A vegetable-growing group wants to stop spraying and hand-hoeing between the seedlings on its ridged fields. Its own machinery workshop will build and maintain a self-propelled laser weeding robot for the group's farms. The robot must find the weeds among the seedlings and burn their growing points while it drives along the ridges unattended. It must not drive on the crop or touch it.

It works in rain, dust and mud. Field staff walk nearby, so it must stop for anyone in its path, and its laser light must not endanger them. On field days, growers follow its work on a screen at the front. Between farms it travels by trailer; at night it stands in a shed and charges.

| Need | Target or limit |
|---|---|
| Yearly volume | 20 |
| Wheel furrows, with three ridges between them | 2,000 mm apart, centre to centre |
| Ridge tops above furrow bottom | 0 to 200 mm |
| Crop above ridge top | up to 100 mm |
| Width weeded in one pass | at least 1,750 mm |
| Running time | 4 h at a mean draw of 15 kW |
| Charging, from a 400 V, 16 A socket | within 8 h |
| Travel speed | at least 4 km/h |
| Slope | climb 10°; hold 10° without power |
| Headland for turning | 5 m |
| Length, width with wheels straight, height | 4.5, 2.7 and 3.2 m |
| Mass | up to 3,500 kg |
| Jolts on tracks and trailer | 2 g |
| Screen | at least 1 m wide, readable outdoors |
| People | stops before it reaches anyone in its path |
| Laser safety | IEC 60825-1 |

The designer's answer:

**Straddling three ridges**

The furrows fix the track at 2,000 mm. Ridge and crop together reach 300 mm, so nothing may hang lower over the ridges. I carry a flat chassis on four tall legs, its underside at 1,200 mm. A towed frame would be simpler, but the robot has to work unattended.

The headland decides the steering. With two steered wheels the robot would need a wide arc. With all four steered, it turns about its own middle: the wheels stand at atan(1,500/1,000) = 56°, and the cabinet's corners sweep a circle of 4.46 m. At 90° it moves sideways to the next bed. I give each leg ±100°, with hard stops at ±105°.

The legs are rigid. A rocking axle would keep all four tyres loaded, but adds a large pivot and lets one pair of legs move against the frame that carries the optics. The price is that on uneven ground two wheels may carry nearly everything, 1,500 kg each at my working mass of 3,000 kg. That is exactly the tyres' rating.

**Keeping the beams on the weeds**

A laser carried on a slide would be too slow between weeds, so two small mirrors steer each beam. With a lens of 420 mm focal length and ±10° of mirror, the beam moves ±20° and covers 2 × 420 × 0.349 = 293 mm. At a pitch of 240 mm, seven heads reach 1,733 mm, just short. Eight reach 1,973 mm, and neighbours overlap by 53 mm. Beyond ±10° the laser's gate stays shut.

Ridge height varies by 200 mm. Refocusing each beam would take eight more axes and would still leave cameras and strobes at the wrong distance. I lift the whole platform by 250 mm instead. The lasers ride on it, so their fibres never flex.

Four separately driven jacks could rack the platform on its guide rods if one stopped. One 2.4 N m motor therefore drives all four through a 5:1 gearbox, shafts and 6:1 worms. With 6 mm of lead, that gives 2.4 × 30 × 2π / 0.006 = 75 kN before losses, of which I count on only 8 kN. The moving 290 kg, an estimate, weigh 2.8 kN. The screws lock themselves. Pinned collars on the rods end the travel, and six rubber mounts stand between bars and platform.

**What a wheel has to take**

On a 10° slope with 10% rolling resistance, 3,000 kg need 5.1 + 2.9 = 8.0 kN. A chain down the leg would run in mud, so the motor sits inside the wheel: 9.6 N m through 80:1, which I count as 720 N m after losses. Four wheels pull 4 × 720 / 0.32 = 9.0 kN. At 3,000 rpm the robot travels at 4.5 km/h. The 16 N m brakes hold 4 × 16 × 80 / 0.32 = 16 kN, against a slope pull of 5.1 kN.

A one-sided leg would carry the wheel's weight in permanent bending. A fork holds the hub on both sides, in a large ball bearing round the motor housing and a self-aligning roller bearing outside, so the weight bypasses the gears. The outer blade unbolts for a tyre change.

Turning a standing 200 mm tyre takes about 0.7 × 7.4 kN × 0.071 m = 368 N m at an even load, and twice that on a wheel carrying 1,500 kg. The hollow 160:1 strain wave gearbox gives 400 N m, 880 at peak. A worm drive would be tougher, but I want the centre free: the wheel's cable runs down through motor, gearbox and kingpin, and twists over more than 800 mm instead of bending round a joint.

For a tyre that catches a ridge, I take half of 14.7 kN sideways at the ground. The 42CrMo4 kingpin then sees about 190 MPa at its 66 mm neck. The inner blade, 130 × 15 mm of S355, is worse off. The outer bearing floats, so this blade takes all the side force: 7.4 kN × 357 mm / 2 over 4,875 mm³ gives 270 MPa against a yield of 355, provided the outer blade keeps the hub level and the hub keeps the motor housing in line. Only hub bearing and reducer do the latter, and their tilting load must be worked out before release: without that hold, the blade would see about twice the stress and yield. This is the leg's weak spot, then to be proved by a load test. The same side force passes through the reducer's output bearing, which is rated for only 6 kN of thrust, so a blow this hard overloads it. It needs a bearing for at least 7.4 kN, which may make the reducer wider but not longer, or the wheel would move off its steering axis. A bolted brace leads the fore-and-aft push from each column into the side rail.

**Energy, heat and light**

Four hours at 15 kW are 60 kWh. Four lithium iron phosphate packs in series give 307 V and 70.7 kWh. They hang low behind the lift and slide in from the rear. An 11 kW charger refills them in 6.4 h, before losses.

The lasers turn at least 4.3 − 1.6 = 2.7 kW into heat, and the two computers 1.2 kW. One 4 kW chiller would have no margin, so there are two, each blowing out through ducts that seal against the doors.

Both stop buttons, the radio stop, the lidars and the rear sensors act on a two-channel safety controller, which stops the drives, opens the contactors and lets the brakes fall. Two force-guided relays lock the lasers. Rubber curtains screen the sides, the rear and the front, where the cabinet alone would leave 745 mm open above the furrow; all of them end at 410.

**Making twenty a year**

Twenty sets do not justify moulds or casting patterns. The chassis is mainly sawn S355 tube, welded; body and cabinet are laser-cut and folded steel, mostly 1.5 mm, on frames of tube; the roof is 2 mm aluminium, to save weight up high. Welding distorts, so leg pads, gearbox seats and the fork's bore are machined afterwards. The seat carries 1 mm for facing. Motor shafts and hubs are turned. Scanner housings are milled from solid, because mirrors, lens and collimator must share one datum. Motors, gearboxes, jacks, optics, tyres and all electronics but the interlock board are bought.

The chassis comes first, then battery, legs, steering drives and wheels. The lift train is pinned together on the bench and lowered onto the deck. The platform, complete with heads and lasers, is raised from below. Electrics and cooling follow, then body, cabinet, roof, covers and curtains. Fourteen doors give access for service.

**Check against the brief**

- Track: met, 2,000 mm. Volume: the processes suit 20 a year; not costed.
- Ridge range: the lift's 250 mm exceed the 200 needed, but the focus isn't shown to reach both ends. The lenses' undersides travel from 420 to 670 mm, so their working distance must be 420 to 470 mm; the maker must confirm it, or the heads' height must change.
- Crop: met under the platform and curtains; the strobes' screws stay at 372 mm or more, the curtains at 410. Beside the furrows, to be tested: the wheel drives hang at 212 mm and reach 175 mm in from the furrow's middle, and the front right one's gyro 207 mm out at a height of 280, so they can touch crop that stands closer, and a sinking tyre uses up the 12 mm over a 200 mm ridge. I ask the group how close its crop grows; under 207 mm, the gyro must sit higher, and under 175 mm, wheels of over 816 mm must lift the drives clear, with taller forks, a longer wheelbase so that the tyres miss the outer laser heads, and stronger, lower-geared reducers, because the pull would otherwise fall to 4 × 720 / 0.408 = 7.1 kN, too little for the slope.
- Width weeded: met at the height of the ridge tops, 1,973 mm; down in the furrows the beams are out of focus.
- Running time: met on paper, 60 of 70.7 kWh. Lasers, chillers and 24 V supply take 12.6 kW, leaving 2.4 for driving; to be measured.
- Charging: met, 6.4 h plus losses.
- Speed: met, 4.5 km/h.
- Slope: holding is met. Climbing on even ground isn't certain: at 3,120 kg it takes 8.3 of the 9.0 kN. With two wheels carrying everything, a torque limit of 1,100 N m would give only 6.9 of the 8.0 kN, and ruts on a slope could stop it. I set the drives' limit at 1,350 N m, within the reducer's peak of 1,400, which gives 2 × 1.35 / 0.32 = 8.4 kN. That is barely enough. Both sums rest on a guessed rolling resistance, so both climbs and the motors' heating are to be tested; if they fall short, stronger drives are needed.
- Headland: met, 4.46 m.
- Size: met, 4.04 m long, 2.39 m wide over sensor ledge and wheel gyro, and 2.89 m to the aerials. With wheels turned it is at most 2.67 m wide.
- Mass: met by estimate, 3,000 to 3,120 kg; to be weighed. The upper figure puts 1,560 kg on each of two tyres that carry it alone, so unless the scales show 3,000 kg or less, tyres with a higher rating are needed.
- Jolts: missed, as the side blow overloads the reducer; the rest, rain and dust are to be tested.
- Screen: width met, 1,146 mm; how well it reads in full sun, from beyond the lasers' keep-out distance, is to be tested.
- People: missed. The lidars look out at 1.4 m, so they see a standing adult but not someone kneeling. Low safety scanners that look out just above the crop are needed all round, since it also drives sideways; a bumper would stop it only on contact.
- Laser safety: missed as it stands, and to be tested after the changes. Light can escape below the curtains and past the wheels, so a keep-out distance must be set, and the scanners must lock the lasers while anyone is within that distance; whether they see that far is still to be checked.

How long 200 W needs for each weed is unknown, so the weeding speed is still open. So is how surely the cameras and their software, which isn't in the model, tell weeds from seedlings; field trials must show it.

Still missing from the model that follows:

- holding up release: scanners, keep-out distance, laser lock, reducer bearing, the hub's tilting load, the lenses' working distance, the tyres' rating and the group's answer on crop.

design.py (build123d, millimetres) builds the pieces and their assembly, and ends with product, the parts list, where each made piece names the folder of its shop programs. Its other words: bodies: what moves as one, the first standing still; joins: how the copies of a body hold; joints: a tree, each at 0 in the pose drawn; flexible: thin and springy; stops: copies that meet at the end of a range; couples: gears, screws, belts and cables; rolls: how it runs on the floor; cables: drawn only; order: each copy with the way it comes from, and how far; show: about six seconds of the product at work; along: threaded on before the wire is fixed; yearly: how many are made in a year; spec: the ratings, loads, sizes and flows of such a product; drives: what moves each axis; tools: tool points with their payload. Part 1 of 6:

FILE: design.py
"""Self-propelled laser weeding robot: four steered and driven wheels, a lifting platform with eight laser heads, and a sheet-metal body."""
import math
from collections import defaultdict

from build123d import *


X, Y, Z = Vector(1, 0, 0), Vector(0, 1, 0), Vector(0, 0, 1)
SIDES = (-1, 1)

# ---------------------------------------------------------------- sizes

# Fasteners: class 8.8, and 12.9 inside the drives; machine threads get medium threadlocker
PITCH = {3: 0.5, 4: 0.7, 5: 0.8, 6: 1, 8: 1.25, 10: 1.5, 12: 1.75, 16: 2}
CORE = {3: 2.5, 4: 3.3, 5: 4.2, 6: 5, 8: 6.8, 10: 8.5, 12: 10.2, 16: 14}
CLEAR = {3: 3.4, 4: 4.5, 5: 5.5, 6: 6.6, 8: 9, 10: 11, 12: 13.5, 16: 17.5, 4.8: 5.5}
CAP_HEAD = {3: 5.5, 4: 7, 5: 8.5, 6: 10, 8: 13, 10: 16, 12: 18, 16: 24}
PILOT = 3.8  # for tapping screws of 4.8
EDGE = 0.5  # lead-in of turned pieces
EDGE_BREAK = 0.3  # on the cut edges of sheet that a hand meets
BOND = 0.05  # glue line on a diameter
ROTOR_FIT, SHAFT_FIT, BORE_FIT = 0.01, 0.02, 0.03  # interference of bearing rings: k5 and M6 in the motors, m5 on other shafts, N7 in other bores
SLIDING_FIT, WARM_FIT = 0.02, 0.06  # play of the ring that stands still: G6 in steel, f6 on the wheel motor's housing, which grows 0.1 when warm
ACCESS = {6: 12, 8: 14, 10: 18}  # in the far wall of a tube, for a screw's head
WAY_D = 16  # for a grommet
WELD_GAP, FACING = 0.2, 1
RIVET_NUTS, SINK, CLINCH_HOLE = {5: (7, 7, 5.5), 6: (9, 8, 6.5), 8: (11, 9, 8), 10: (13, 10, 10)}, 1.5, 6.4  # hole, neck, thread
GASKET, GASKET_SET = 1, 0.8  # as cut, and as squeezed

# Running gear
TRACK, WHEELBASE = 2000, 3000
TYRE_D, TYRE_W, LUG_H, LUGS = 640, 200, 22, 18
AXLE_Z = TYRE_D / 2
RIM_D, RIM_W, RIM_LIP_D, RIM_T = 381, 152, 412, 5  # 15 x 6 inch rim
STUD_PCD, STUDS, CENTRE_BORE, CLAMP_RING_D, CLAMP_RING_T = 139.7, 6, 106, 176, 4  # 6 x 139.7 wheel fitting
FORK_IN, BLADE_T, BLADE_W, BLADE_EYE_D = 122, 15, 130, 216
FORK_OUT = FORK_IN + BLADE_T
CROWN_Z, CROWN_T = 677, 25
CROWN_TOP = CROWN_Z + CROWN_T
BLADE_BOLTS_Y, BLADE_DOWELS_Y, BLADE_DOWEL = (-48, -16, 16, 48), (-32, 32), (10, 28)
CABLE_GROOVE, FORK_CABLE_Z = (12, 13), CROWN_Z + 7
CABLE_GUARD, CABLE_GUARD_T, CABLE_GUARD_SCREWS = ((-110, 78), (-48, 48)), 3, ((-98, 46), (-36, 36))
GYRO, GYRO_FOOT = (56, 80, 62), 3  # on the front right fork

# Wheel drive, along the axle from the middle of the tyre outward
HOUSING_D, HOUSING_BACK, HOUSING_FRONT, HOUSING_PCD = 190, -112, -2, 170
DRIVE_STATOR_D, DRIVE_GAP_D, DRIVE_ROTOR_BORE, DRIVE_STACK = 150, 116, 60, (-66, -26)
WINDING, AIR_GAP = 6.5, 0.6
SHIELD_PILOT, SHIELD_BORE, BRAKE_FACE, SHIELD_FRONT, LEAD_R, LEAD_ANGLES = 148, 140, -94, -79, 67, (40, 48, 56)
BRAKE_D, BRAKE_L, BRAKE_PCD, ENCODER_D, ENCODER_L, ENCODER_PCD, ENCODER_BORE = 128, 48.4, 112, 56, 18, 66, 12
BRAKE_BACK = BRAKE_FACE - BRAKE_L
DRIVE_CAP_D, DRIVE_CAP_BORE, DRIVE_CAP_BACK, DRIVE_CAP_PCD, DRIVE_SOCKET_AT, SOCKET_FLAT = 216, 190, -170, 203, -153, 1.5
DRIVE_CAP_FACE = -FORK_OUT - GASKET_SET
GEAR_D, GEAR_FLANGE_D, GEAR_FLANGE_T, GEAR_PCD, GEAR_PILOT, GEAR_FRONT, GEAR_RATIO = 146, 178, 10, 164, 130, 62, 80
GEAR_OUT_D, GEAR_OUT_FACE, GEAR_OUT_PCD = 100, 70, 72
DRIVE_SHAFT_D, DRIVE_SHAFT_END, DRIVE_KEY, DRIVE_KEYS_AT = 19, 25, (6, 6, 16), (-106, 13)  # DIN 6885 key
DRUM_D, DRUM_BORE, DRUM_BACK, DRUM_PCD, HUB_BACK, HUB_FACE, HUB_BOSS, STUB_D = 244, 214, -56, 229, 66, 84, 92, 44
CARRIER_D, CARRIER_FLANGE_D, CARRIER_FLANGE_T, CARRIER_PCD = 86, 124, 8, 106
BEARINGS = {"6004": (20, 42, 12), "6005": (25, 47, 12), "BS2-2207": (35, 72, 28), "61810": (50, 65, 7), "61836": (180, 225, 22)}
REAR_BEARING_AT, FRONT_BEARING_AT, HUB_BEARING_AT, STUB_BEARING_AT, HUB_SEAL_AT = -91, -16, -40, 100, -55
SEAL_W, BEARING_SPRING, BEARING_SPRING_AT = 12, (25.5, 41.5, 0.5), -92

# Leg, in heights above the ground
COLUMN_D, COLUMN_Z = 146, 716
COLUMN_BORE, COLUMN_NECK_D, COLUMN_PILOT = 100, 140, 126
SKIRT_Z, STOP_PIN, STOP_PIN_HOLE, STOP_PIN_R, STOP_ANGLE = 704, (16, 35), 15.96, 65, 105  # the steering's end stops
PAD_W, PAD_R, PAD_T, FLANGE_T, PAD_PCD, PAD_DOWEL = 220, 45, 24, 20, 196, 80
TAPERS = {"30214": (70, 125, 26.25, 24, 21), "30212": (60, 110, 23.75, 22, 19)}  # bore, outside, width, cone, cup
LOWER_CONE_Z, UPPER_CUP_Z, COLUMN_SEAL_Z, LOCK_NUT = 738, 1060, 718, (60, 80, 11)
KINGPIN_HEAD_D, KINGPIN_PILOT, KINGPIN_BORE, KINGPIN_PCD, KINGPIN_END_D, KINGPIN_TOP = 100, 48, 28, 72, 50, 1335
STEER_KEY, STEER_KEY_Z = (14, 9, 56), 1301  # DIN 6885 key
KINGPIN_MOUTH, KINGPIN_SPACER, LOCK_NUT_Z, NIPPLE = (38, 722), (74, 61), 1188, (8, 1, 5.5)
BRACE, BRACE_ANGLE, BRACE_ROOT_Z, BRACE_BOLTS, BRACE_END = (50, 12), 45, 735, (200, 250), 715  # along the brace from the column's axis
BRACE_LUG_T, BRACE_LUG_Z, BRACE_LUG_RIM = 20, (800, 900), 30

# Steering drive
SEAT_D, SEAT_TOP, SEAT_FLOOR, KINGPIN_WAY = 200, 1365, 6, 90
WAVE_D, WAVE_FLANGE_D, WAVE_PCD, WAVE_SCREWS, WAVE_RATIO = 160, 195, 180, 9, 160
WAVE_SEAT, WAVE_TOP, WAVE_IN_FACE, WAVE_OUT_FACE = 1381, 1425, 1433, 1349
WAVE_OUT_D, WAVE_OUT_PCD, WAVE_IN_D, WAVE_IN_PCD, WAVE_BORE = 134, 100, 70, 61, 52
WAVE_ROLLERS_D, WAVE_ROLLERS_Z = 148, (1358, 1370)
STEER_HUB_D, STEER_HUB_FLANGE_D, STEER_HUB_Z, STEER_HUB_T = 76, 120, 1273, 12
STEER_STATOR_D, STEER_GAP_D, STEER_ROTOR_BORE, STEER_STACK = 115, 87, 72, (1445, 1470)
STEER_HOUSING_D, STEER_BARREL_D, STEER_FLANGE_T, STEER_HOUSING_TOP, STEER_CAP_PCD = 140, 168, 10, 1485, 128
STEER_BEARING_Z, STEER_BRAKE_Z, STEER_ENCODER_Z, STEER_ENCODER_TOP, STEER_CAP_TOP = 1484, 1495, 1523, 1545, 1564
STEER_BRAKE_D, STEER_BRAKE_PCD, STEER_SHAFT_D, STEER_SHAFT_BORE, STEER_SHAFT_TOP = 94, 82, 45, 35, 1534
STEER_CAP_D, STEER_CAP_T, STEER_SOCKET_R, CODE_RING_BORE, CODE_RING_Z = 116, 6, 36, 43, 1525
CABLE_TUBE, CABLE_TUBE_Z, TUBE_BUSH_D, BRAKE_KEY_Z = (32, 2), (1305, 1570), 36, 1506
CODE_RINGS, CODE_RING_SCREW = {"Motor": (CODE_RING_Z, CODE_RING_BORE - 0.05), "Kingpin": (STEER_SHAFT_TOP + 2, CABLE_TUBE[0])}, (3, 5)
STEER_RANGE = 100

# Chassis; tubes are width, height, wall
HALF_WIDTH, CHASSIS_Z, FLOOR_Z = 1110, 1200, 1290
BEAM, RAIL, NOSE, TAIL = (160, 120, 6), (90, 90, 6), (120, 80, 5), (140, 80, 5)
BEARER, HANGER, STAY, STAY_Z, STAY_BOLT_Z = (80, 60, 4), (60, 60, 4), (40, 40, 3), 770, 800
BEAM_CAP_T, NOSE_HALF, TAIL_HALF = 3, 950, 1100
PAD_Z = CHASSIS_Z - PAD_T
FLANGE_Z = PAD_Z - FLANGE_T
BEAM_TOP = CHASSIS_Z + BEAM[1]
RAIL_X, RAIL_HALF = HALF_WIDTH - RAIL[0] / 2, (WHEELBASE - BEAM[0]) / 2
BEARER_HALF = HALF_WIDTH - RAIL[0]
NOSE_FACE, TAIL_FACE = -(WHEELBASE + BEAM[0]) / 2 - NOSE[0], (WHEELBASE + BEAM[0]) / 2 + TAIL[0]
FACE_BOLT_Z = FLOOR_Z - NOSE[1] / 2
FRONT_BEARER_Y, LIFT_BEARERS_Y, REAR_BEARERS_Y = -1370, (-880, -100), (200, 1090)
DECK_Y, DECK_T, REAR_FLOOR_Y, REAR_FLOOR_T, FLOOR_HALF = (-1416, -60), 10, (-58, 1416), 5, 1035
DECK_TOP, REAR_FLOOR_TOP = FLOOR_Z + DECK_T, FLOOR_Z + REAR_FLOOR_T
DECK_SCREWS_X, REAR_FLOOR_SCREWS_X = (-950, -300, 300, 950), (-970, -370, 370, 970)
FLOOR_WAYS = {"Laser": (0, -190, 320, 90), "Head": (0, -1040, 320, 70), "Air": (900, -1000, 60, 60), "Battery": (0, 60, 240, 70)}  # x, y, length, width
WAY_CABLES = {"Laser": {-130: 12, -65: 6, 0: 14, 130: 14}, "Head": {-60: 10, -20: 10, 60: 8}, "Air": {0: 20}, "Battery": {-80: 16, -20: 16, 25: 6, 60: 5, 90: 5}}  # place: diameter
WAY_R, WAY_SEAL_LAP, WAY_SEAL_T = 20, 20, 4
EARTH_STUDS_X = (-150, 150)
TOW_EYE, TOW_EYE_DROP, TOW_EYE_X = (100, 40, 15), 55, 600  # outside, hole, thickness

# Battery
TRAY_Z, TRAY_T, TRAY_HALF, TRAY_LIP, HANGER_X = 700, 3, 900, 50, 960
PACK, PACKS_X, PACK_FOOT_X = (410, 840, 330), (-645, -215, 215, 645), 160
BELLY_Y, BELLY_HALF = sum(REAR_BEARERS_Y) / 2, (REAR_BEARERS_Y[1] - REAR_BEARERS_Y[0]) / 2

# Lift
LIFT_TRAVEL, JACK_X, JACKS_Y, WORM_OFFSET, LEAD, JACK_RATIO, LIFT_RATIO = 250, 720, (-780, -200), 32, 6, 6, 5
LIFT_Y, LINE_X = sum(JACKS_Y) / 2, JACK_X - WORM_OFFSET
GEARBOX, GEARBOX_FOOT, GEARBOX_BOLT, SHAFT_Z, STUB, STUB_END, STUB_PIN, SLEEVE_START = (80, 80, 100), (120, 10), 50, 45, 16, 85, 70, 55
JACK_BOLTS, JACK_WAY, SCREW_D, SCREW_END_Z = ((-56, 36), (-58, 58)), 80, 30, 945
JACK_TUBE, JACK_TUBE_Z, JACK_GUIDE_L, PUSH_TUBE, PUSH_TUBE_L, NUT_L = (65, 55), 900, 45, (45, 33), 384, 50  # the screw runs inside these two tubes
WIPER = (2.5, 3)
LIFT_SHAFT, PIN_D = (26, 5), 5
LIFT_MOTOR, LIFT_MOTOR_PILOT, LIFT_MOTOR_PCD, LIFT_MOTOR_SHAFT = (80, 185), 70, 90, 19  # 80 mm servo flange
NUT_D, NUT_FLANGE_D, NUT_FLANGE_T, NUT_PCD = 46, 76, 12, 62
ROD_D, ROD_END_Z, BUSH_D, BUSH_FLANGE, COLLAR, COLLAR_PIN = 30, 548, 38, (46, 4), (50, 20), 8
LIFT_BAR, LIFT_BAR_Y, LIFT_BAR_Z = (80, 1000, 40), -550, 576
LIFT_BAR_TOP = LIFT_BAR_Z + LIFT_BAR[2]
COLLARS_Z = (LIFT_BAR_Z - COLLAR[1], LIFT_BAR_TOP + BUSH_FLANGE[1] + LIFT_TRAVEL)
MOUNT = (50, 40)
SWITCH_BAR, SWITCH_BAR_Z, SWITCH_GAP, SWITCH_LEAD = (40, 12), 560, 4, 3

# Platform
PLATFORM_Z = LIFT_BAR_TOP + MOUNT[1]
HEAD_BEAM, HEAD_BEAM_Y, HEAD_BEAM_HALF = (100, 60, 4), -1000, 920
PLATFORM_TUBE, LASER_BEAMS_Y, LASER_BEAM_HALF, SPINE_X = (60, 60, 4), (-690, -290), 760, 480
PLATFORM_TOP, MOUNTS_Y = PLATFORM_Z + PLATFORM_TUBE[1], (HEAD_BEAM_Y - 20, *LASER_BEAMS_Y)
LASER, LASER_PITCH, LASER_BOLT_Y, LASER_FIBRE_Z, LASER_WATER_Z, LASER_POWER_Z, LASER_PORT_X = (130, 360, 220), 160, 200, 170, 70, 160, 35
LASER_GATE_Z, LASER_LOCK_Z = 110, 115
HUB, HUB_Y, HUB_BOLT_X = (1760, 44, 50), -978, 897

# Laser heads, about the axis of the lens
HEADS, HEAD_PITCH, HEAD_Y = 8, 240, -1005
HEADS_X = [(k - (HEADS - 1) / 2) * HEAD_PITCH for k in range(HEADS)]
LASERS_X = [(k - (HEADS - 1) / 2) * LASER_PITCH for k in range(HEADS)]
CRADLE, CRADLE_Y, CRADLE_BOLTS = (150, 200, 8), (-125, 215), ((-45, 45), (-20,))
CRADLE_Z = PLATFORM_Z - CRADLE[1]
SCANNER_Z = CRADLE_Z + CRADLE[2]
SCANNER_W, SCANNER_Y, SCANNER_TOP, SCANNER_R, SCANNER_WALL, POCKET_R, LID_T, LID_INSET = 116, (-100, 50), 610, 6, 10, 14, 4, 7
MIRROR_Z, MIRROR_GAP, MIRROR_ROOM_TOP = 506, 30, 524
MIRROR_RANGE, SCAN = 20, 10  # the mirrors' travel, and the field of 294 x 294 outside which the hub keeps the laser's gate shut
GALVO_ROOM, GALVO_LID_RIM = ((-40, 40), (477, 571)), 12  # in the housing's front, for the Y galvanometer
SCANNER_FEET, SCANNER_DOWEL, SCANNER_DOWEL_Y, FOOT_SINK = ((-48, 48), (-78, 40)), (5, 14), -60, (8, 4.5)
GALVO_D, GALVO_REACH, GALVO_BOLT, GALVO_FLANGE, GALVO_TAIL = 22, 50, 17.5, (24, 46, 4), (28, 38)
MIRRORS = {"X": (18, 2, 16), "Y": (18, 2, 36)}  # the second takes the whole fan of the first
POCKET_Z = MIRROR_Z + GALVO_REACH
LENS_PILOT, LENS_SEAT, MIRROR_ROOM_D, LENS_D, LENS_WINDOW, LENS_L, LENS_FLANGE, LENS_BOLT = 90, 7, 80, 130, 122, 36, (126, 5), 55
COLLIMATOR, COLLIMATOR_THREAD = (28, 115), (22, 1, 12)
DRIVER, DRIVER_AT, DRIVER_BOLT, HEAD_SOCKET_AT = (44, 84), (22, -8), 32, (28, 585)
CAMERA, CAMERA_AT, CAMERA_BOLT, CAMERA_WINDOW = (40, 40, 90), (40, 125), 26, 32
LEADS_X, LEAD_Y, LEAD_ARM, LEAD_ARM_Z = [x + HEAD_PITCH / 2 for x in HEADS_X[::2]], -1340, (70, 8), 666  # leading cameras, one for two heads
STROBE, STROBE_Z, STROBES_Y, STROBE_BOLT = (145, 36, 22), 377, (-112, 200), 55
AIR_PIPE, AIR_PIPE_HALF, AIR_PIPE_Y, AIR_PIPE_Z, CLIP_X, CLIP_BOLT_Y, NOZZLES_X = (20, 2), 900, 78, 410, -40, 104, (-25, 0, 25)

# Body; on a wall, u runs along it, v up its slope from the rail, and z inward
SKIN, LEAN, RAKE = 1.5, 3, 3.5
FRONT_Y, FACET_X, SKIN_FRONT = -1703, 965, -1595
SLAT, POST = (40, 20, 2), (40, 40, 2)
HEAD_RAIL, WIDE_STILE, REAR_RAIL_Z = (60, 20, 2), (70, 20, 2), 1615
BAYS_Y, BAY_W, BAY_V, SKIN_TOP_V = (-960, 110, 1180), 1000, (190, 1325), 1385
STILES_Y = (BAYS_Y[0] - (BAY_W + SLAT[0]) / 2, (BAYS_Y[0] + BAYS_Y[1]) / 2, (BAYS_Y[1] + BAYS_Y[2]) / 2, TAIL_FACE - POST[0] / 2)
FRAME_Y = (SKIN_FRONT + 5, TAIL_FACE)
NOTCH, GUARD_V, GUARD_T, GUARD_SCREW = (190, 90), (32, 114), 2, (70, 102)
FOOT, FOOT_T, FOOT_BOLTS, FRONT_FOOT_Y, REAR_FOOT_Y = (-25, 100, 50), 6, (45, 80), -1676, 1695
BOW_Z, BOWS_Y, PURLIN_X, PURLIN_Y = 2636, (-1585, *STILES_Y[1:]), 430, (-1612, TAIL_FACE)
ROOF_Z = BOW_Z + 2 * POST[1]
ROOF_T, ROOF_Y, ROOF_FLAT, ROOF_FALL, EAVE, EAVE_SCREW_V = 2, (-1620, 1724), 530, 4, 45, 1358
ROOF_TOP = ROOF_Z + ROOF_T
ROOF_SCREWS_Y = [-1550 + 641 * k for k in range(6)]
EAVE_SCREWS_Y = [sum(FRAME_Y) / 2 + 620 * (k - 2.5) for k in range(6)]
DOOR_GAP, DOOR_DEPTH, HINGE_INSET, DOOR_RANGE = 3, 18, 150, 90
SIDE_DOOR = ((BAY_W - 3 * DOOR_GAP) / 2, BAY_V[1] - BAY_V[0] - 2 * DOOR_GAP)
SEAL_STRIP, SPONGE, DISPLAY_GAP = (30, 5), (12, 4.5), 2
LATCH, LATCH_U, SIDE_LATCH_V, LATCH_BARREL = (30, 115, 8), 53, 516, 22
HINGE_D, HINGE_L, HINGE_OUT, HINGE_LEAF = 12, 40, 7, (30, 3)
HINGE_SCREW, HINGE_SCREWS_Z, HINGE_STOP = 21.5, (-25, 25), 15
VENT, VENT_T, VENT_OPENING, VENTS_V, VENT_SCREW = 285, 1, 245, (762, 1135), 133
LOUVRE, LOUVRE_PITCH, LOUVRES = (230, 18, 7), 26, 9
FILTER = (242, 12)
COVER_T, FRONT_COVER_Z, REAR_COVER_Z, REAR_COVER_RETURN = 3, 735, 760, 60
FRONT_COVER_BOLTS_X, REAR_COVER_BOLTS_X = (750, 920), (760, 1040)
CURTAIN_X, CURTAIN_T, CURTAIN_Z, CURTAIN_HEM_HALF, CURTAIN_HALF, CURTAIN_KNEE = 1046, 4, 410, 1030, 1385, 740
CURTAIN_BAR, STRIP, HEM_BAR = (40, 6), (30, 3), (25, 6)
STRIP_HOLE = 7.5  # for M6; takes up the pitch error of the long row of screws
CURTAIN_BOLTS_Y, HEM_BOLTS_Y = [445 * k for k in range(-3, 4)], [490 * k for k in range(-2, 3)]
REAR_CURTAIN_HALF, REAR_CURTAIN_BOLTS_X = 695, [320 * k for k in range(-2, 3)]
FRONT_CURTAIN_BOLT_Z = 775  # in the cabinet's back; width, screws and strip are those of the rear curtain

# Front cabinet
CABINET_HALF, CABINET_Y, CABINET_Z, CABINET_TOP, CABINET_CHAMFER, LID_RISE = 697, -2130, 745, 2640, 45, 4.5
CABINET_OPENING, SHELF_Z, SHELF_T, BACK_T = 1150, 1422, 2, 4
CABINET_BOLTS_X, CHEEK_BAR, CHEEK_BAR_V, CHEEK_BAR_HALF = (-620, -200, 200, 620), (40, 4), 700, 650
CHEEK_SCREWS_V, FRONT_POST_X = [CHEEK_BAR_V + 500 * k for k in (-1, 0, 1)], CABINET_HALF - SKIN - CHEEK_BAR[0] / 2
DISPLAY, DISPLAY_Z, VESA = (1146, 90, 904), 1878, (600, 400)  # VESA 600 x 400
HEADER_Z = DISPLAY_Z + DISPLAY[2] / 2 + DISPLAY_GAP
FRONT_DOOR = ((CABINET_OPENING - 3 * DOOR_GAP) / 2, SHELF_Z - CABINET_Z - SHELF_T - 2 * DOOR_GAP)
FRONT_LATCH_Z, HANDLE_Z, HANDLE_U, HANDLE_SPAN, HANDLE_D, HANDLE_OUT = 1333, 945, 146, 200, 24, 40
DOME_D, DOME_Z, DOME_BOLT = 110, 2425, 38
COMPUTER, COMPUTER_AT, COMPUTER_BOLTS = (440, 300, 177), (400, -1910), (190, 120)  # 19 inch, 4 units
NAVIGATOR, NAVIGATOR_Z = (300, 160, 70), 1090
BULKHEAD_WAY_X, BULKHEAD_WAY_V, BULKHEAD_WAY_D = 450, 300, 100
SHELF_HATCH, SHELF_HATCH_AT = (440, 230), (330, -1885)

# Fittings
BRACKET, BRACKET_HOLE = (50, 20, 4), 76
WHIP_X, WHIP_Z, WHIP_L = 955, 2590, 300
FRONT_MAST_AT, REAR_MAST_AT, MAST_L, DISH_D = (575, 2710), (-495, 1500), 90, 140
MAST_THREADS = (14, 16)
PUCK_AT, PUCK = (700, -220), (100, 26)
LIGHT_BAR, LIGHT_BAR_LIFT, LIGHT_BAR_AHEAD = (960, 50, 40), 6, 40
WARNING_WAY_X = 60
LEDGE_Z, LEDGE_T, LEDGE_X, LEDGE_FRONT = 1352, 4, (875, 1185), -1815
LIDAR_AT, LIDAR_D, LIDAR_H, RADAR_AT, RADAR = (935, -1760), 100, 105, (1155, -1630), (44, 56, 50)
STOPS_X, REAR_CONTROLS_Z, KEYS_X, RESET_X, FILLER_X, LAMP_Z, INLET_X = (-800, 800), 1550, (-250, -550), -350, 100, 2450, 250
REAR_SENSORS_X, REAR_SENSOR_Z = (-600, 600), 1400
PANEL_HOLE = 22.5  # for 22 mm panel controls

# Electrics and cooling
PANEL_X, PANEL_Y, PANEL, PANEL_T, PANEL_LIP, PANEL_BOLTS_U = 450, -1160, (440, 850), 3, 55, (-150, 0, 150)
PANEL_BOLT_IN, TAB = 36, 10
PANEL_BRACE, PANEL_BRACE_V = (30, 6), (60, 810)
SERVO_DRIVE = (70, 200, 160)
SERVO_DRIVES_AT = [(80 * (k - 2), 280) for k in range(5)] + [(80 * (k - 1.5), 660) for k in range(4)]
BUS_BOX, BUS_BOX_AT = (360, 80, 160), (0, 470)
POWER_UNITS = {"Power unit": ((360, 220, 160), (0, 270)), "Converter": ((220, 130, 100), (-100, 520)),
               "Safety controller": ((160, 110, 110), (120, 520)), "Radio stop receiver": ((100, 90, 50), (150, 750))}
BOARD, BOARD_AT, BOARD_BOLTS, STANDOFF_L = (150, 90, 1.6), (-80, 765), (70, 40), 10
BOARD_TERMINALS_X, BOARD_TERMINALS_Y, BOARD_WIRE_Z = (-54, -36, -18, 14, 30, 52), -37, 7
BOARD_BOX, BOARD_BOX_WALL, BOARD_LID_T, BOARD_LID_SCREWS = (180, 130, 47), 2, 3, (83, 58)
CHILLER, CHILLER_X, CHILLER_FOOT_X, FAN_D, FAN_Y, FAN_DUCTS = (420, 840, 1290), 680, 180, 250, 285, {"Lower": 193, "Upper": 173}
DUCT_PLATE, DUCT_SEAL, DUCT_SEAL_SET = 320, 20, 17.5
FLOOR_UNITS = {"Charger": ((400, 240, 160), (700, 1265)), "Pump": ((160, 240, 180), (-700, 1265)), "Tank": ((500, 380, 340), (0, 1180))}
DECK_UNITS = {"Blower": ((220, 200, 230), (0, -1240)), "Buffer battery": ((200, 160, 170), (-330, -680))}

# ---------------------------------------------------------------- features

ON_BASE = (Align.CENTER, Align.CENTER, Align.MIN)


def sin(angle):
    return math.sin(math.radians(angle))


def cos(angle):
    return math.cos(math.radians(angle))


def tan(angle):
    return math.tan(math.radians(angle))


def both(half, about=0):
    return about - half, about + half


def ring(pcd, count, z=0, start=0):
    """Points on a bolt circle."""
    return [(pcd / 2 * cos(start + 360 * k / count), pcd / 2 * sin(start + 360 * k / count), z) for k in range(count)]


def grid(xs, ys, zs=(0,)):
    return [(x, y, z) for z in zs for y in ys for x in xs]


def boss(points, way, d, length, mode=Mode.ADD):
    with Locations(*[Plane(p, z_dir=way) for p in points]):
        Cylinder(d / 2, length, align=ON_BASE, mode=mode)


def drill(points, way, d, depth):
    boss(points, way, d, depth, Mode.SUBTRACT)


def tap(points, way, size, depth):
    """Blind threads; the core hole runs three pitches deeper."""
    drill(points, way, size, depth)
    drill(points, way, CORE[size], depth + 3 * PITCH[size])


def rivet_nut_holes(points, way, size, wall):
    """Countersunk, so that the nuts lie flush in a wall that is too thin to tap."""
    d = RIVET_NUTS[size][0]
    drill(points, way, d, wall)
    with Locations(*[Plane(p, z_dir=way) for p in points]):
        Cone(d / 2 + SINK, d / 2, SINK, align=ON_BASE, mode=Mode.SUBTRACT)


def block(xs, ys, zs, corner=0, mode=Mode.ADD):
    """A block between limits, its upright edges rounded."""
    with BuildSketch(Plane.XY.offset(min(zs))) as plan:
        with Locations((sum(xs) / 2, sum(ys) / 2)):
            size = abs(xs[1] - xs[0]), abs(ys[1] - ys[0])
            RectangleRounded(*size, corner) if corner else Rectangle(*size)
    extrude(plan.sketch, max(zs) - min(zs), mode=mode)


def plate(outline, thickness, plane=Plane.XY, corner=0, mode=Mode.ADD):
    with BuildSketch(plane) as plan:
        Polygon(*outline, align=None)
        if corner:
            fillet(plan.vertices(), corner)
    extrude(plan.sketch, thickness, dir=plane.z_dir, mode=mode)


def spin(section, mode=Mode.ADD):
    """Revolves (radius, z) points about z."""
    with BuildSketch(Plane.XZ) as half:
        Polygon(*section, align=None)
    revolve(half.sketch, Axis.Z, mode=mode)


def turn(start, outside, inside=(), edge=EDGE, mode=Mode.ADD):
    """A stepped round piece on z. Each step is (diameter, up to z); outer corners are chamfered."""
    def stairs(steps):
        levels = [start] + [z for _, z in steps]
        return [Vector(d / 2, z) for k, (d, _) in enumerate(steps) for z in levels[k:k + 2]]

    corners, section = stairs(outside) + stairs(inside or [(0, outside[-1][1])])[::-1], []
    for before, here, after in zip(corners[-1:] + corners, corners, corners[1:] + corners[:1]):
        back, on = before - here, after - here
        if edge and here.X > 0 and on.cross(back).Z > 0:
            size = min(edge, back.length / 2.5, on.length / 2.5)
            section += [here + back.normalized() * size, here + on.normalized() * size]
        else:
            section.append(here)
    spin([(p.X, p.Y) for p in section], mode)


def tube(section, start, end, bevels=(0, 0)):
    """Rectangular tube along x. A bevel leans that end's cut along z."""
    width, height, wall = section
    with BuildSketch(Plane.YZ.offset(start - height)) as profile:
        RectangleRounded(width, height, 2 * wall)
        RectangleRounded(width - 2 * wall, height - 2 * wall, wall, mode=Mode.SUBTRACT)
    extrude(profile.sketch, end - start + 2 * height)
    for x, bevel, keep in zip((start, end), bevels, (Keep.TOP, Keep.BOTTOM)):
        split(bisect_by=Plane((x, 0, 0), z_dir=(cos(bevel), 0, -sin(bevel))), keep=keep)


def keyway(key, shaft_d, z):
    """A closed keyway in a shaft on z, open toward +x."""
    width, height, length = key
    with BuildSketch(Plane.YZ.offset(key_floor(key, shaft_d))) as slot:
        with Locations((0, z)):
            SlotOverall(length, width, rotation=90)
    extrude(slot.sketch, height, mode=Mode.SUBTRACT)


def key_floor(key, shaft_d):
    return shaft_d / 2 - {6: 3.5, 14: 5.5}[key[0]]


def hub_key_top(key, shaft_d):
    return key_floor(key, shaft_d) + key[1] + 0.3


def hub_keyway(key, shaft_d, zs):
    block((0, hub_key_top(key, shaft_d)), both(key[0] / 2), zs, mode=Mode.SUBTRACT)


def setback(angle, thickness):
    """From the sharp outer corner to the start of a bend; the inner radius is one thickness."""
    return 2 * thickness * tan(angle / 2)


def fold(plane, a, b, angle, thickness):
    """Bends the sheet that lies left of a-b toward +z. Gives the plane beyond: x from b to a, y away from the bend."""
    a, b = plane.from_local_coords(a), plane.from_local_coords(b)
    root = Plane(b, x_dir=a - b, z_dir=plane.z_dir)
    with BuildSketch(Plane(b, x_dir=root.x_dir, z_dir=-root.y_dir)) as edge:
        Rectangle((a - b).length, thickness, align=Align.MIN)
    revolve(edge.sketch, Axis(b + plane.z_dir * 2 * thickness, root.x_dir), angle)
    return Plane(root.location * Pos(0, 0, 2 * thickness) * Rot(angle, 0, 0) * Pos(0, 0, -2 * thickness))


def flange(plane, a, b, angle, length, thickness):
    """A bend and a straight leg."""
    leg, width = fold(plane, a, b, angle, thickness), math.dist(a, b)
    plate([(0, 0), (width, 0), (width, length), (0, length)], thickness, leg)
    return leg


def break_edges(sheet, thickness, size, free=lambda middle: True):
    """Chamfers the free edges of a sheet's outline and windows on both faces. Size 0 leaves it as cut."""
    if size:
        broad = [face for face in sheet.faces() if all(abs(e.length - thickness) > 0.001 for e in face.edges())]
        rims = [e for face in broad for e in face.edges() if not e.is_closed]
        chamfer([e for e in rims if rims.count(e) == 1 and free(e.center())], size)


def broken_plate(outline, thickness, size, sides, plane=Plane.XY):
    """A flat of sheet, with the edges of these sides broken; side 0 starts at the first corner."""
    middles = [(Vector(outline[k]) + Vector(outline[(k + 1) % len(outline)])) / 2 for k in sides]
    with BuildPart(mode=Mode.PRIVATE) as flat:
        plate(outline, thickness, plane)
        break_edges(flat, thickness, size, lambda middle: Vector(on(plane, middle)) in middles)
    add(flat.part)


def on(plane, point):
    """A point in space, as it lies in a plane."""
    local = plane.to_local_coords(Vector(point))
    return local.X, local.Y


def side_x(z, depth=0):
    return HALF_WIDTH - (z - FLOOR_Z) * tan(LEAN) - depth / cos(LEAN)


def front_y(z, depth=0):
    return FRONT_Y + (z - FLOOR_Z) * tan(RAKE) + depth / cos(RAKE)


def facet_x(z):
    """Where the corner facet leaves the front wall."""
    return side_x(z) - (FACET_BACK - front_y(z)) * (HALF_WIDTH - FACET_X) / (FACET_BACK - FRONT_Y)


def roof_z(x):
    """The underside of the roof."""
    return ROOF_Z - max(abs(x) - ROOF_FLAT, 0) * tan(ROOF_FALL)


def slope_v(z, angle, depth=0):
    return (z - FLOOR_Z + depth * sin(angle)) / cos(angle)


FACET_BACK = SKIN_FRONT - SKIN
SIDE_WALLS = {s: Plane((s * HALF_WIDTH, 0, FLOOR_Z), x_dir=-s * Y, z_dir=(-s * cos(LEAN), 0, -sin(LEAN))) for s in SIDES}
ROOF_SLOPES = {s: Plane((s * ROOF_FLAT, 0, ROOF_TOP), x_dir=(s * cos(ROOF_FALL), 0, -sin(ROOF_FALL)), z_dir=(-s * sin(ROOF_FALL), 0, -cos(ROOF_FALL))) for s in SIDES}
FRONT_WALL = Plane((0, FRONT_Y, FLOOR_Z), x_dir=-X, z_dir=(0, cos(RAKE), -sin(RAKE)))
REAR_WALL = Plane((0, TAIL_FACE + SKIN, 0), x_dir=X, z_dir=-Y)
CABINET_FACE = Plane((0, CABINET_Y, 0), x_dir=-X, z_dir=Y)
CABINET_LID = Plane((0, CABINET_Y, CABINET_TOP - SKIN), x_dir=X, z_dir=(0, -sin(LID_RISE), cos(LID_RISE)))
PANELS = {s: Plane((s * PANEL_X, PANEL_Y, DECK_TOP), x_dir=-s * Y, z_dir=-s * X) for s in SIDES}
SLAT_DEPTH, POST_DEPTH = SKIN + SLAT[1] / 2, SKIN + SLAT[1] + POST[1] / 2
FRONT_POST_DEPTH, CAM_DEPTH = SKIN + POST[1] / 2, SKIN + 2 * SLAT[1]
LEG_BOLTS, LEG_DOWELS = ring(PAD_PCD, 8, start=22.5), [(s * PAD_DOWEL, s * PAD_DOWEL, 0) for s in SIDES]
LID_SCREWS = grid(both(SCANNER_W / 2 - LID_INSET), (SCANNER_Y[0] + LID_INSET, SCANNER_Y[1] - LID_INSET))
LENS_BOLTS = grid(both(LENS_BOLT), both(LENS_BOLT))
VENT_SCREWS = grid(both(VENT_SCREW), both(VENT_SCREW))


def at_z(points, z):
    return [(p[0], p[1], z) for p in points]


def tab_holes(size, at=(0, 0), z=0):
    """The screws of a boxed unit: one in each tab of a narrow one, two in each of a wide one."""
    xs = both(size[0] / 2 - 2 * TAB, at[0]) if size[0] > 200 else (at[0],)
    return grid(xs, both(size[1] / 2 + TAB, at[1]), (z,))


# ---------------------------------------------------------------- chassis

def make_axle_beam():
    with BuildPart() as beam:
        tube(BEAM, *both(HALF_WIDTH - BEAM_CAP_T))
        drill(grid(both(TRACK / 2), (0,), (BEAM[1] / 2,)), -Z, KINGPIN_WAY, BEAM[1])
        run_outs = [(leg + x, y, -BEAM[1] / 2) for leg in both(TRACK / 2) for x, y, _ in LEG_BOLTS if abs(y) < BEAM[0] / 2]
        drill(run_outs, Z, CLEAR[16], BEAM[2])  # for the taps of the pads
    return beam.part


def make_tow_eye():
    outside, hole, thickness = TOW_EYE
    with BuildPart() as eye:
        with BuildSketch():
            Circle(outside / 2)
            Rectangle(outside, TOW_EYE_DROP, align=(Align.CENTER, Align.MIN))
        extrude(amount=thickness)
        drill([(0, 0, 0)], Z, hole, thickness)
    return eye.part


def make_leg_brace():
    """Leads the wheel's push from the foot of the column into the side rail, past the rail's end weld."""
    width, thickness = BRACE
    with BuildPart() as brace:
        with BuildSketch():
            with Locations(((BRACE_BOLTS[0] + BRACE_END) / 2, 0)):
                SlotCenterToCenter(BRACE_END - BRACE_BOLTS[0], width)
        extrude(amount=thickness)
        drill(grid(BRACE_BOLTS, (0,)), Z, CLEAR[16], thickness)
    return brace.part


def make_beam_cap():
    with BuildPart() as cap:
        block(both(BEAM[0] / 2), both(BEAM[1] / 2), (0, BEAM_CAP_T), 2 * BEAM[2])
    return cap.part


def make_side_rail():
    with BuildPart() as rail:
        tube(RAIL, *both(RAIL_HALF))
        rivet_nut_holes(grid([y + step for y in STILES_Y[1:3] for step in FOOT_BOLTS], (0,), (RAIL[1] / 2,)), -Z, 8, RAIL[2])
    return rail.part


def make_nose_rail():
    middle = NOSE_FACE + NOSE[0] / 2
    with BuildPart() as rail:
        tube(NOSE, *both(NOSE_HALF))
        rivet_nut_holes(grid([s * (FRONT_POST_X - step) for s in SIDES for step in FOOT_BOLTS], (FRONT_FOOT_Y - middle,), (NOSE[1] / 2,)), -Z, 8, NOSE[2])
        rivet_nut_holes(grid(CABINET_BOLTS_X, (-NOSE[0] / 2,)), Y, 10, NOSE[2])
        rivet_nut_holes(grid([s * x for s in SIDES for x in FRONT_COVER_BOLTS_X], (-NOSE[0] / 2,)), Y, 6, NOSE[2])
    return rail.part


def make_tail_rail():
    middle = TAIL_FACE - TAIL[0] / 2
    with BuildPart() as rail:
        tube(TAIL, *both(TAIL_HALF))
        rivet_nut_holes(grid([s * (RAIL_X - step) for s in SIDES for step in FOOT_BOLTS], (REAR_FOOT_Y - middle,), (TAIL[1] / 2,)), -Z, 8, TAIL[2])
        rivet_nut_holes(grid([s * x for s in SIDES for x in REAR_COVER_BOLTS_X] + REAR_CURTAIN_BOLTS_X, (TAIL[0] / 2,)), -Y, 6, TAIL[2])
    return rail.part


def bearer(screws_x):
    tube(BEARER, *both(BEARER_HALF))
    rivet_nut_holes(grid(screws_x, (0,), (BEARER[1] / 2,)), -Z, 8, BEARER[2])


def make_front_bearer():
    with BuildPart() as piece:
        bearer(DECK_SCREWS_X)
    return piece.part


def make_lift_bearer():
    with BuildPart() as piece:
        bearer(DECK_SCREWS_X)
        drill(grid(both(JACK_X), (0,), (BEARER[1] / 2,)), -Z, CLEAR[12], BEARER[2])
        drill(grid(both(JACK_X), (0,), (-BEARER[1] / 2,)), Z, ROD_D + 0.2, BEARER[2])
    return piece.part


CHILLER_BOLTS_X = [x for s in SIDES for x in both(CHILLER_FOOT_X, s * CHILLER_X)]


def make_rear_bearer():
    with BuildPart() as piece:
        bearer([*REAR_FLOOR_SCREWS_X, *CHILLER_BOLTS_X])
    return piece.part


def make_cover_stay():
    with BuildPart() as stay:
        tube(STAY, STAY_Z, FLOOR_Z - NOSE[1])
        rivet_nut_holes([(STAY_BOLT_Z, 0, STAY[1] / 2)], -Z, 6, STAY[2])
    return stay.part


def make_battery_hanger():
    with BuildPart() as hanger:
        tube(HANGER, 0, FLOOR_Z - BEARER[1] - TRAY_Z)
    return hanger.part


PACK_BOLTS_X = [x for middle in PACKS_X for x in both(PACK_FOOT_X, middle)]


def make_battery_bearer():
    with BuildPart() as piece:
        tube(HANGER, *both(HANGER_X + HANGER[0] / 2 + 10))
        rivet_nut_holes(grid(PACK_BOLTS_X, (0,), (HANGER[1] / 2,)), -Z, 8, HANGER[2])
    return piece.part


def make_battery_tray(edge=EDGE_BREAK):
    x, y = TRAY_HALF - setback(90, TRAY_T), BELLY_HALF + HANGER[0] / 2
    with BuildPart() as tray:
        block(both(x), both(y), (0, TRAY_T))
        for s in SIDES:
            flange(Plane.XY, (s * x, -s * y), (s * x, s * y), 90, TRAY_LIP, TRAY_T)
        break_edges(tray, TRAY_T, edge)
        drill(grid(PACK_BOLTS_X, both(BELLY_HALF)), Z, CLEAR[8], TRAY_T)
    return tray.part


def make_leg_pad():
    """Its underside, which takes the leg, is faced on the welded axle."""
    with BuildPart() as pad:
        block(both(PAD_W / 2), both(PAD_W / 2), (0, PAD_T), PAD_R)
        drill([(0, 0, 0)], Z, COLUMN_PILOT + 0.1, PAD_T)
        drill(LEG_BOLTS, Z, 16, PAD_T)
        drill(LEG_DOWELS, Z, 12.05, PAD_T)
    return pad.part


SEAT_CLAMPS = [p for start in (70, 110) for p in ring(WAVE_PCD, 2, SEAT_TOP + FACING, start)]  # beside the beam, for the screws of the mill's fixture


def make_reducer_seat(faced=True):
    """Faced and tapped on the welded axle, which then stands on its faced pads. The gearbox has room in it, and is centred by the kingpin."""
    with BuildPart() as seat:
        turn(BEAM_TOP, [(SEAT_D, SEAT_TOP + FACING)], [(KINGPIN_WAY, BEAM_TOP + SEAT_FLOOR), (WAVE_D + 2, SEAT_TOP + FACING)], 2)
        drill(SEAT_CLAMPS, -Z, CLEAR[6], SEAT_TOP + FACING - BEAM_TOP)
        if faced:
            split(bisect_by=Plane.XY.offset(SEAT_TOP), keep=Keep.BOTTOM)
            tap(ring(WAVE_PCD, WAVE_SCREWS, SEAT_TOP), -Z, 6, 12)
    return seat.part


GEARBOX_BOLTS = grid(both(GEARBOX_BOLT), both(GEARBOX_BOLT))


def make_deck():
    with BuildPart() as deck:
        block(both(FLOOR_HALF), DECK_Y, (0, DECK_T), 10)
        for x, y, length, width in map(FLOOR_WAYS.get, ("Laser", "Head", "Air")):
            block(both(length / 2, x), both(width / 2, y), (0, DECK_T), WAY_R, Mode.SUBTRACT)
        drill(grid(DECK_SCREWS_X, (FRONT_BEARER_Y, *LIFT_BEARERS_Y)), Z, CLEAR[8], DECK_T)
        drill(grid(both(JACK_X), LIFT_BEARERS_Y), Z, CLEAR[12], DECK_T)
        drill(grid(both(JACK_X), JACKS_Y), Z, JACK_WAY, DECK_T)
        threads = [(s * (JACK_X + u), y + v, 0) for s in SIDES for y in JACKS_Y for u, v, _ in grid(*JACK_BOLTS)]
        threads += [(x + u, LIFT_Y + v, 0) for x in (-LINE_X, 0, LINE_X) for u, v, _ in GEARBOX_BOLTS]
        threads += grid(both(PANEL_X - PANEL_BOLT_IN), [PANEL_Y + u for u in PANEL_BOLTS_U])
        drill(threads, Z, 8, DECK_T)
        drill([p for size, at in DECK_UNITS.values() for p in tab_holes(size, at)], Z, 5, DECK_T)
    return deck.part


def make_rear_floor():
    x, y, length, width = FLOOR_WAYS["Battery"]
    with BuildPart() as floor:
        block(both(FLOOR_HALF), REAR_FLOOR_Y, (0, REAR_FLOOR_T), 10)
        block(both(length / 2, x), both(width / 2, y), (0, REAR_FLOOR_T), WAY_R, Mode.SUBTRACT)
        drill(grid([*REAR_FLOOR_SCREWS_X, *CHILLER_BOLTS_X], REAR_BEARERS_Y), Z, CLEAR[8], REAR_FLOOR_T)
        drill([p for size, at in FLOOR_UNITS.values() for p in tab_holes(size, at)], Z, 5, REAR_FLOOR_T)
    return floor.part


def make_way_seal(use):
    """Two of these close round the cables, and keep the dust of the laser bay out of the body."""
    _, _, length, width = FLOOR_WAYS[use]
    with BuildPart() as seal:
        block(both(length / 2 + WAY_SEAL_LAP), (0, width / 2 + WAY_SEAL_LAP), (0, WAY_SEAL_T))
        for x, d in WAY_CABLES[use].items():
            drill([(x, 0, 0)], Z, d, WAY_SEAL_T)
    return seal.part


def flat_bar(section, half, holes, d):
    block(both(half), both(section[0] / 2), (0, section[1]))
    drill(grid(holes, (0,)), Z, d, section[1])


def make_curtain_bar():
    with BuildPart() as bar:
        flat_bar(CURTAIN_BAR, CURTAIN_HALF, CURTAIN_BOLTS_Y, 6)
    return bar.part


def make_curtain_strip():
    with BuildPart() as strip:
        flat_bar(STRIP, CURTAIN_HALF, CURTAIN_BOLTS_Y, STRIP_HOLE)
    return strip.part


def make_rear_curtain_strip():
    with BuildPart() as strip:
        flat_bar(STRIP, REAR_CURTAIN_HALF, REAR_CURTAIN_BOLTS_X, CLEAR[6])
    return strip.part


def make_hem_bar():
    with BuildPart() as bar:
        flat_bar(HEM_BAR, CURTAIN_HEM_HALF, HEM_BOLTS_Y, 6)
    return bar.part


CURTAIN_BOLT_Z, HEM_Z = CHASSIS_Z - CURTAIN_BAR[0] / 2, CURTAIN_Z + HEM_BAR[0] / 2 + 3


def make_side_curtain():
    half = [(CURTAIN_HEM_HALF, CURTAIN_Z), (CURTAIN_HALF, CURTAIN_KNEE), (CURTAIN_HALF, CHASSIS_Z - 2)]
    with BuildPart() as curtain:
        plate(half + [(-u, z) for u, z in half[::-1]], CURTAIN_T)
        drill(grid(CURTAIN_BOLTS_Y, (CURTAIN_BOLT_Z,)) + grid(HEM_BOLTS_Y, (HEM_Z,)), Z, CLEAR[6], CURTAIN_T)
    return curtain.part


def make_rear_curtain():
    with BuildPart() as curtain:
        block(both(REAR_CURTAIN_HALF), (CURTAIN_Z, FACE_BOLT_Z + 25), (0, CURTAIN_T), 10)
        drill(grid(REAR_CURTAIN_BOLTS_X, (FACE_BOLT_Z,)), Z, CLEAR[6], CURTAIN_T)
    return curtain.part


def make_front_curtain():
    with BuildPart() as curtain:
        block(both(REAR_CURTAIN_HALF), (CURTAIN_Z, FRONT_CURTAIN_BOLT_Z + 25), (0, CURTAIN_T), 10)
        drill(grid(REAR_CURTAIN_BOLTS_X, (FRONT_CURTAIN_BOLT_Z,)), Z, CLEAR[6], CURTAIN_T)
    return curtain.part


# ---------------------------------------------------------------- leg and steering drive

LOWER_CUP_TOP, UPPER_CONE_TOP = LOWER_CONE_Z + TAPERS["30214"][2], UPPER_CUP_Z + TAPERS["30212"][2]
KINGPIN_BOLTS, KINGPIN_DOWELS = ring(KINGPIN_PCD, 6, start=30), ring(KINGPIN_PCD, 2, start=60)
STOP_FACE = round(STOP_PIN_R * cos(STOP_ANGLE) - STOP_PIN[0] / 2, 1)
NIPPLES = grid((-COLUMN_D / 2,), (0,), [round(z) + 12 for z in (LOWER_CUP_TOP, UPPER_CONE_TOP)])
BRACE_LUG_BOLTS = [(run * cos(BRACE_ANGLE), BRACE_ROOT_Z + run * sin(BRACE_ANGLE), 0) for run in BRACE_BOLTS]


def make_column():
    top, lower, upper = PAD_Z + 10, TAPERS["30214"][1], TAPERS["30212"][1]
    with BuildPart() as column:
        turn(SKIRT_Z, [(COLUMN_D, FLANGE_Z), (COLUMN_NECK_D, PAD_Z), (COLUMN_PILOT, top)],
             [(lower + 2, COLUMN_Z), (lower - BORE_FIT, LOWER_CUP_TOP), (COLUMN_BORE, UPPER_CUP_Z), (upper - BORE_FIT, UPPER_CONE_TOP), (upper + 2, top)], 1)
        block((STOP_FACE, COLUMN_D), both(COLUMN_D), (SKIRT_Z, COLUMN_Z), mode=Mode.SUBTRACT)  # the crown's pin meets the two ends of the skirt
        drill(NIPPLES, X, NIPPLE[0], (COLUMN_D - COLUMN_BORE) / 2 + 1)
    return column.part


def make_brace_lug():
    (reach, z, _), (low, high) = BRACE_LUG_BOLTS[-1], BRACE_LUG_Z
    tip, top = round(reach) + BRACE_LUG_RIM, round(z) + BRACE_LUG_RIM
    with BuildPart() as lug:
        plate([(COLUMN_D / 2, low), (tip - 2 * BRACE_LUG_RIM, low + BRACE_LUG_RIM), (tip, top - 2 * BRACE_LUG_RIM), (tip, top), (tip - 2 * BRACE_LUG_RIM, top), (COLUMN_D / 2, high)], BRACE_LUG_T)
        drill(BRACE_LUG_BOLTS, Z, 16, BRACE_LUG_T)
    return lug.part


def make_column_flange():
    with BuildPart() as piece:
        block(both(PAD_W / 2), both(PAD_W / 2), (0, FLANGE_T), PAD_R)
        drill([(0, 0, 0)], Z, COLUMN_NECK_D + 0.4, FLANGE_T)
        drill(LEG_BOLTS, Z, CLEAR[16], FLANGE_T)
        drill(LEG_DOWELS, Z, 12, FLANGE_T)
    return piece.part


KINGPIN_THREAD = (LOCK_NUT_Z - 4, LOCK_NUT_Z + 16)


def make_kingpin():
    lower, upper = TAPERS["30214"][0], TAPERS["30212"][0]
    with BuildPart() as pin:
        turn(CROWN_TOP - 6, [(KINGPIN_PILOT - 0.05, CROWN_TOP), (KINGPIN_HEAD_D, LOWER_CONE_Z - 4), (lower + 14, LOWER_CONE_Z), (lower + SHAFT_FIT, LOWER_CONE_Z + 28),
                             (lower - 4, UPPER_CUP_Z - 4), (upper, KINGPIN_THREAD[1]), (upper - 5, STEER_HUB_Z - 2), (KINGPIN_END_D - 0.05, KINGPIN_TOP)],
             [KINGPIN_MOUTH, (KINGPIN_BORE, CABLE_TUBE_Z[0]), (CABLE_TUBE[0] + 0.1, KINGPIN_TOP)], 1)
        tap(at_z(KINGPIN_BOLTS, CROWN_TOP), Z, 12, 18)
        drill(at_z(KINGPIN_DOWELS, CROWN_TOP), Z, 8, 14)
        keyway(STEER_KEY, KINGPIN_END_D, STEER_KEY_Z)
    return pin.part


def make_kingpin_spacer():
    """Lets the lock nut stand above the column, where spanner and key reach it."""
    outside, bore = KINGPIN_SPACER
    with BuildPart() as spacer:
        turn(UPPER_CONE_TOP, [(outside, LOCK_NUT_Z)], [(bore, LOCK_NUT_Z)])
    return spacer.part

def make_fork_crown():
    with BuildPart() as crown:
        block((-FORK_OUT, FORK_IN), both(BLADE_W / 2), (0, CROWN_T))
        drill([(0, 0, 0)], Z, KINGPIN_PILOT, CROWN_T)
        block((-FORK_OUT, 0), both(CABLE_GROOVE[0] / 2), (0, CABLE_GROOVE[1]), mode=Mode.SUBTRACT)
        drill(KINGPIN_BOLTS, Z, CLEAR[12], CROWN_T)
        drill(KINGPIN_DOWELS, Z, 8.05, CROWN_T)
        drill([(STOP_PIN_R, 0, 0)], Z, STOP_PIN_HOLE, CROWN_T)
        tap(grid(*CABLE_GUARD_SCREWS), Z, 6, 10)
        tap(grid((FORK_IN,), BLADE_BOLTS_Y, (CROWN_T / 2,)), -X, 10, 22)
        drill(grid((FORK_IN,), BLADE_DOWELS_Y, (CROWN_T / 2,)), -X, BLADE_DOWEL[0], BLADE_DOWEL[1] / 2 + 2)
    return crown.part


def make_cable_guard():
    """Shuts the crown's groove against what the tread carries round."""
    with BuildPart() as guard:
        block(*CABLE_GUARD, (0, CABLE_GUARD_T), 8)
        block((1 - FORK_IN, 0), both(CABLE_GROOVE[0] / 2 + 3), (0, CABLE_GUARD_T))
        drill(KINGPIN_BOLTS, Z, CAP_HEAD[12] + 2, CABLE_GUARD_T)
        drill(grid(*CABLE_GUARD_SCREWS), Z, CLEAR[6], CABLE_GUARD_T)
    return guard.part


def make_inner_blade():
    with BuildPart() as blade:
        with BuildSketch() as outline:
            Circle(BLADE_EYE_D / 2)
            Rectangle(BLADE_W, CROWN_Z - AXLE_Z, align=(Align.CENTER, Align.MIN))
            fillet(outline.vertices().filter_by(lambda v: 0 < v.Y < BLADE_EYE_D / 2), 60)
        extrude(amount=BLADE_T)
        drill([(0, 0, 0)], Z, SHIELD_PILOT + 0.1, BLADE_T)
        drill(ring(HOUSING_PCD, 6), Z, CLEAR[10], BLADE_T)
        drill(ring(DRIVE_CAP_PCD, 6), Z, 5, BLADE_T)
    return blade.part


def make_outer_blade():
    with BuildPart() as blade:
        with BuildSketch():
            Circle(BLADE_W / 2)
            Rectangle(BLADE_W, CROWN_TOP - AXLE_Z, align=(Align.CENTER, Align.MIN))
        extrude(amount=BLADE_T)
        drill([(0, 0, 0)], Z, CARRIER_D + 0.1, BLADE_T)
        drill(ring(CARRIER_PCD, 4, start=45), Z, 8, BLADE_T)
        drill(grid(BLADE_BOLTS_Y, (CROWN_Z + CROWN_T / 2 - AXLE_Z,)), Z, CLEAR[10], BLADE_T)
        drill(grid(BLADE_DOWELS_Y, (CROWN_Z + CROWN_T / 2 - AXLE_Z,)), Z, BLADE_DOWEL[0] + 0.05, BLADE_T)
    return blade.part


def make_steering_hub():
    with BuildPart() as hub:
        turn(STEER_HUB_Z, [(STEER_HUB_D, WAVE_OUT_FACE - STEER_HUB_T), (STEER_HUB_FLANGE_D, WAVE_OUT_FACE)], [(KINGPIN_END_D, WAVE_OUT_FACE)], 1)
        drill(ring(WAVE_OUT_PCD, 6, WAVE_OUT_FACE), -Z, CLEAR[8], STEER_HUB_T)
        hub_keyway(STEER_KEY, KINGPIN_END_D, (STEER_HUB_Z, WAVE_OUT_FACE))
    return hub.part


def make_steering_housing():
    with BuildPart() as housing:
        turn(WAVE_SEAT, [(WAVE_FLANGE_D, WAVE_SEAT + STEER_FLANGE_T), (STEER_BARREL_D, WAVE_TOP + 10), (STEER_HOUSING_D, STEER_HOUSING_TOP)],
             [(WAVE_D + 0.05, WAVE_TOP + 2), (STEER_STATOR_D - 5, STEER_STACK[0]), (STEER_STATOR_D + BOND, STEER_HOUSING_TOP)])
        drill(ring(WAVE_PCD, WAVE_SCREWS, WAVE_SEAT), Z, CLEAR[6], STEER_FLANGE_T)
        tap(ring(STEER_CAP_PCD, 4, STEER_HOUSING_TOP, 45), -Z, 5, 11)
    return housing.part


def make_steering_shaft():
    seat = BEARINGS["61810"][0]
    with BuildPart() as shaft:
        turn(WAVE_IN_FACE - 4, [(WAVE_BORE - 0.03, WAVE_IN_FACE), (STEER_ROTOR_BORE + 8, STEER_STACK[0]), (STEER_ROTOR_BORE - BOND, STEER_STACK[1]),
                                (seat + 3, STEER_BEARING_Z), (seat + ROTOR_FIT, STEER_BRAKE_Z - 2), (STEER_SHAFT_D - 0.05, CODE_RING_Z),
                                (CODE_RINGS["Motor"][1], STEER_SHAFT_TOP)], [(STEER_SHAFT_BORE, STEER_SHAFT_TOP)])
        drill(ring(WAVE_IN_PCD, 4, STEER_STACK[1]), -Z, CLEAR[4], STEER_STACK[1] - WAVE_IN_FACE)
        keyway(DRIVE_KEY, STEER_SHAFT_D, BRAKE_KEY_Z)
    return shaft.part


def make_steering_shield():
    _, outside, width = BEARINGS["61810"]
    with BuildPart() as shield:
        turn(STEER_HOUSING_TOP - 4, [(STEER_STATOR_D, STEER_HOUSING_TOP), (STEER_HOUSING_D, STEER_BRAKE_Z)], [(outside + SLIDING_FIT, STEER_BEARING_Z + width + 0.5), (outside - 5, STEER_BRAKE_Z)])
        drill(ring(STEER_CAP_PCD, 4, STEER_BRAKE_Z, 45), -Z, CLEAR[5], STEER_BRAKE_Z - STEER_HOUSING_TOP)
        drill(ring(STEER_BRAKE_PCD, 3, STEER_BRAKE_Z), -Z, 4, 14)
        drill([(-STEER_SOCKET_R, STEER_SOCKET_R, STEER_BRAKE_Z)], -Z, 6.6, 14)
    return shield.part


def make_steering_cap():
    with BuildPart() as cap:
        turn(STEER_BRAKE_Z, [(STEER_HOUSING_D, STEER_BRAKE_Z + STEER_CAP_T), (STEER_CAP_D, STEER_CAP_TOP)],
             [(STEER_CAP_D - 6, STEER_CAP_TOP - STEER_CAP_T), (TUBE_BUSH_D, STEER_CAP_TOP)])
        drill(ring(STEER_CAP_PCD, 4, STEER_BRAKE_Z, 45), Z, CLEAR[5], STEER_CAP_T)
        drill([(-STEER_SOCKET_R, 0, STEER_CAP_TOP)], -Z, 20, STEER_CAP_T)
    return cap.part


def make_cable_tube():
    d, wall = CABLE_TUBE
    with BuildPart() as piece:
        turn(CABLE_TUBE_Z[0], [(d, CABLE_TUBE_Z[1])], [(d - 2 * wall, CABLE_TUBE_Z[1])], 0)
    return piece.part


# ---------------------------------------------------------------- wheel drive, on z

DRIVE_SOCKET = (0, DRIVE_CAP_D / 2 - SOCKET_FLAT, DRIVE_SOCKET_AT)
PHASE_WAYS = [(LEAD_R * cos(angle), LEAD_R * sin(angle), SHIELD_FRONT) for angle in LEAD_ANGLES]
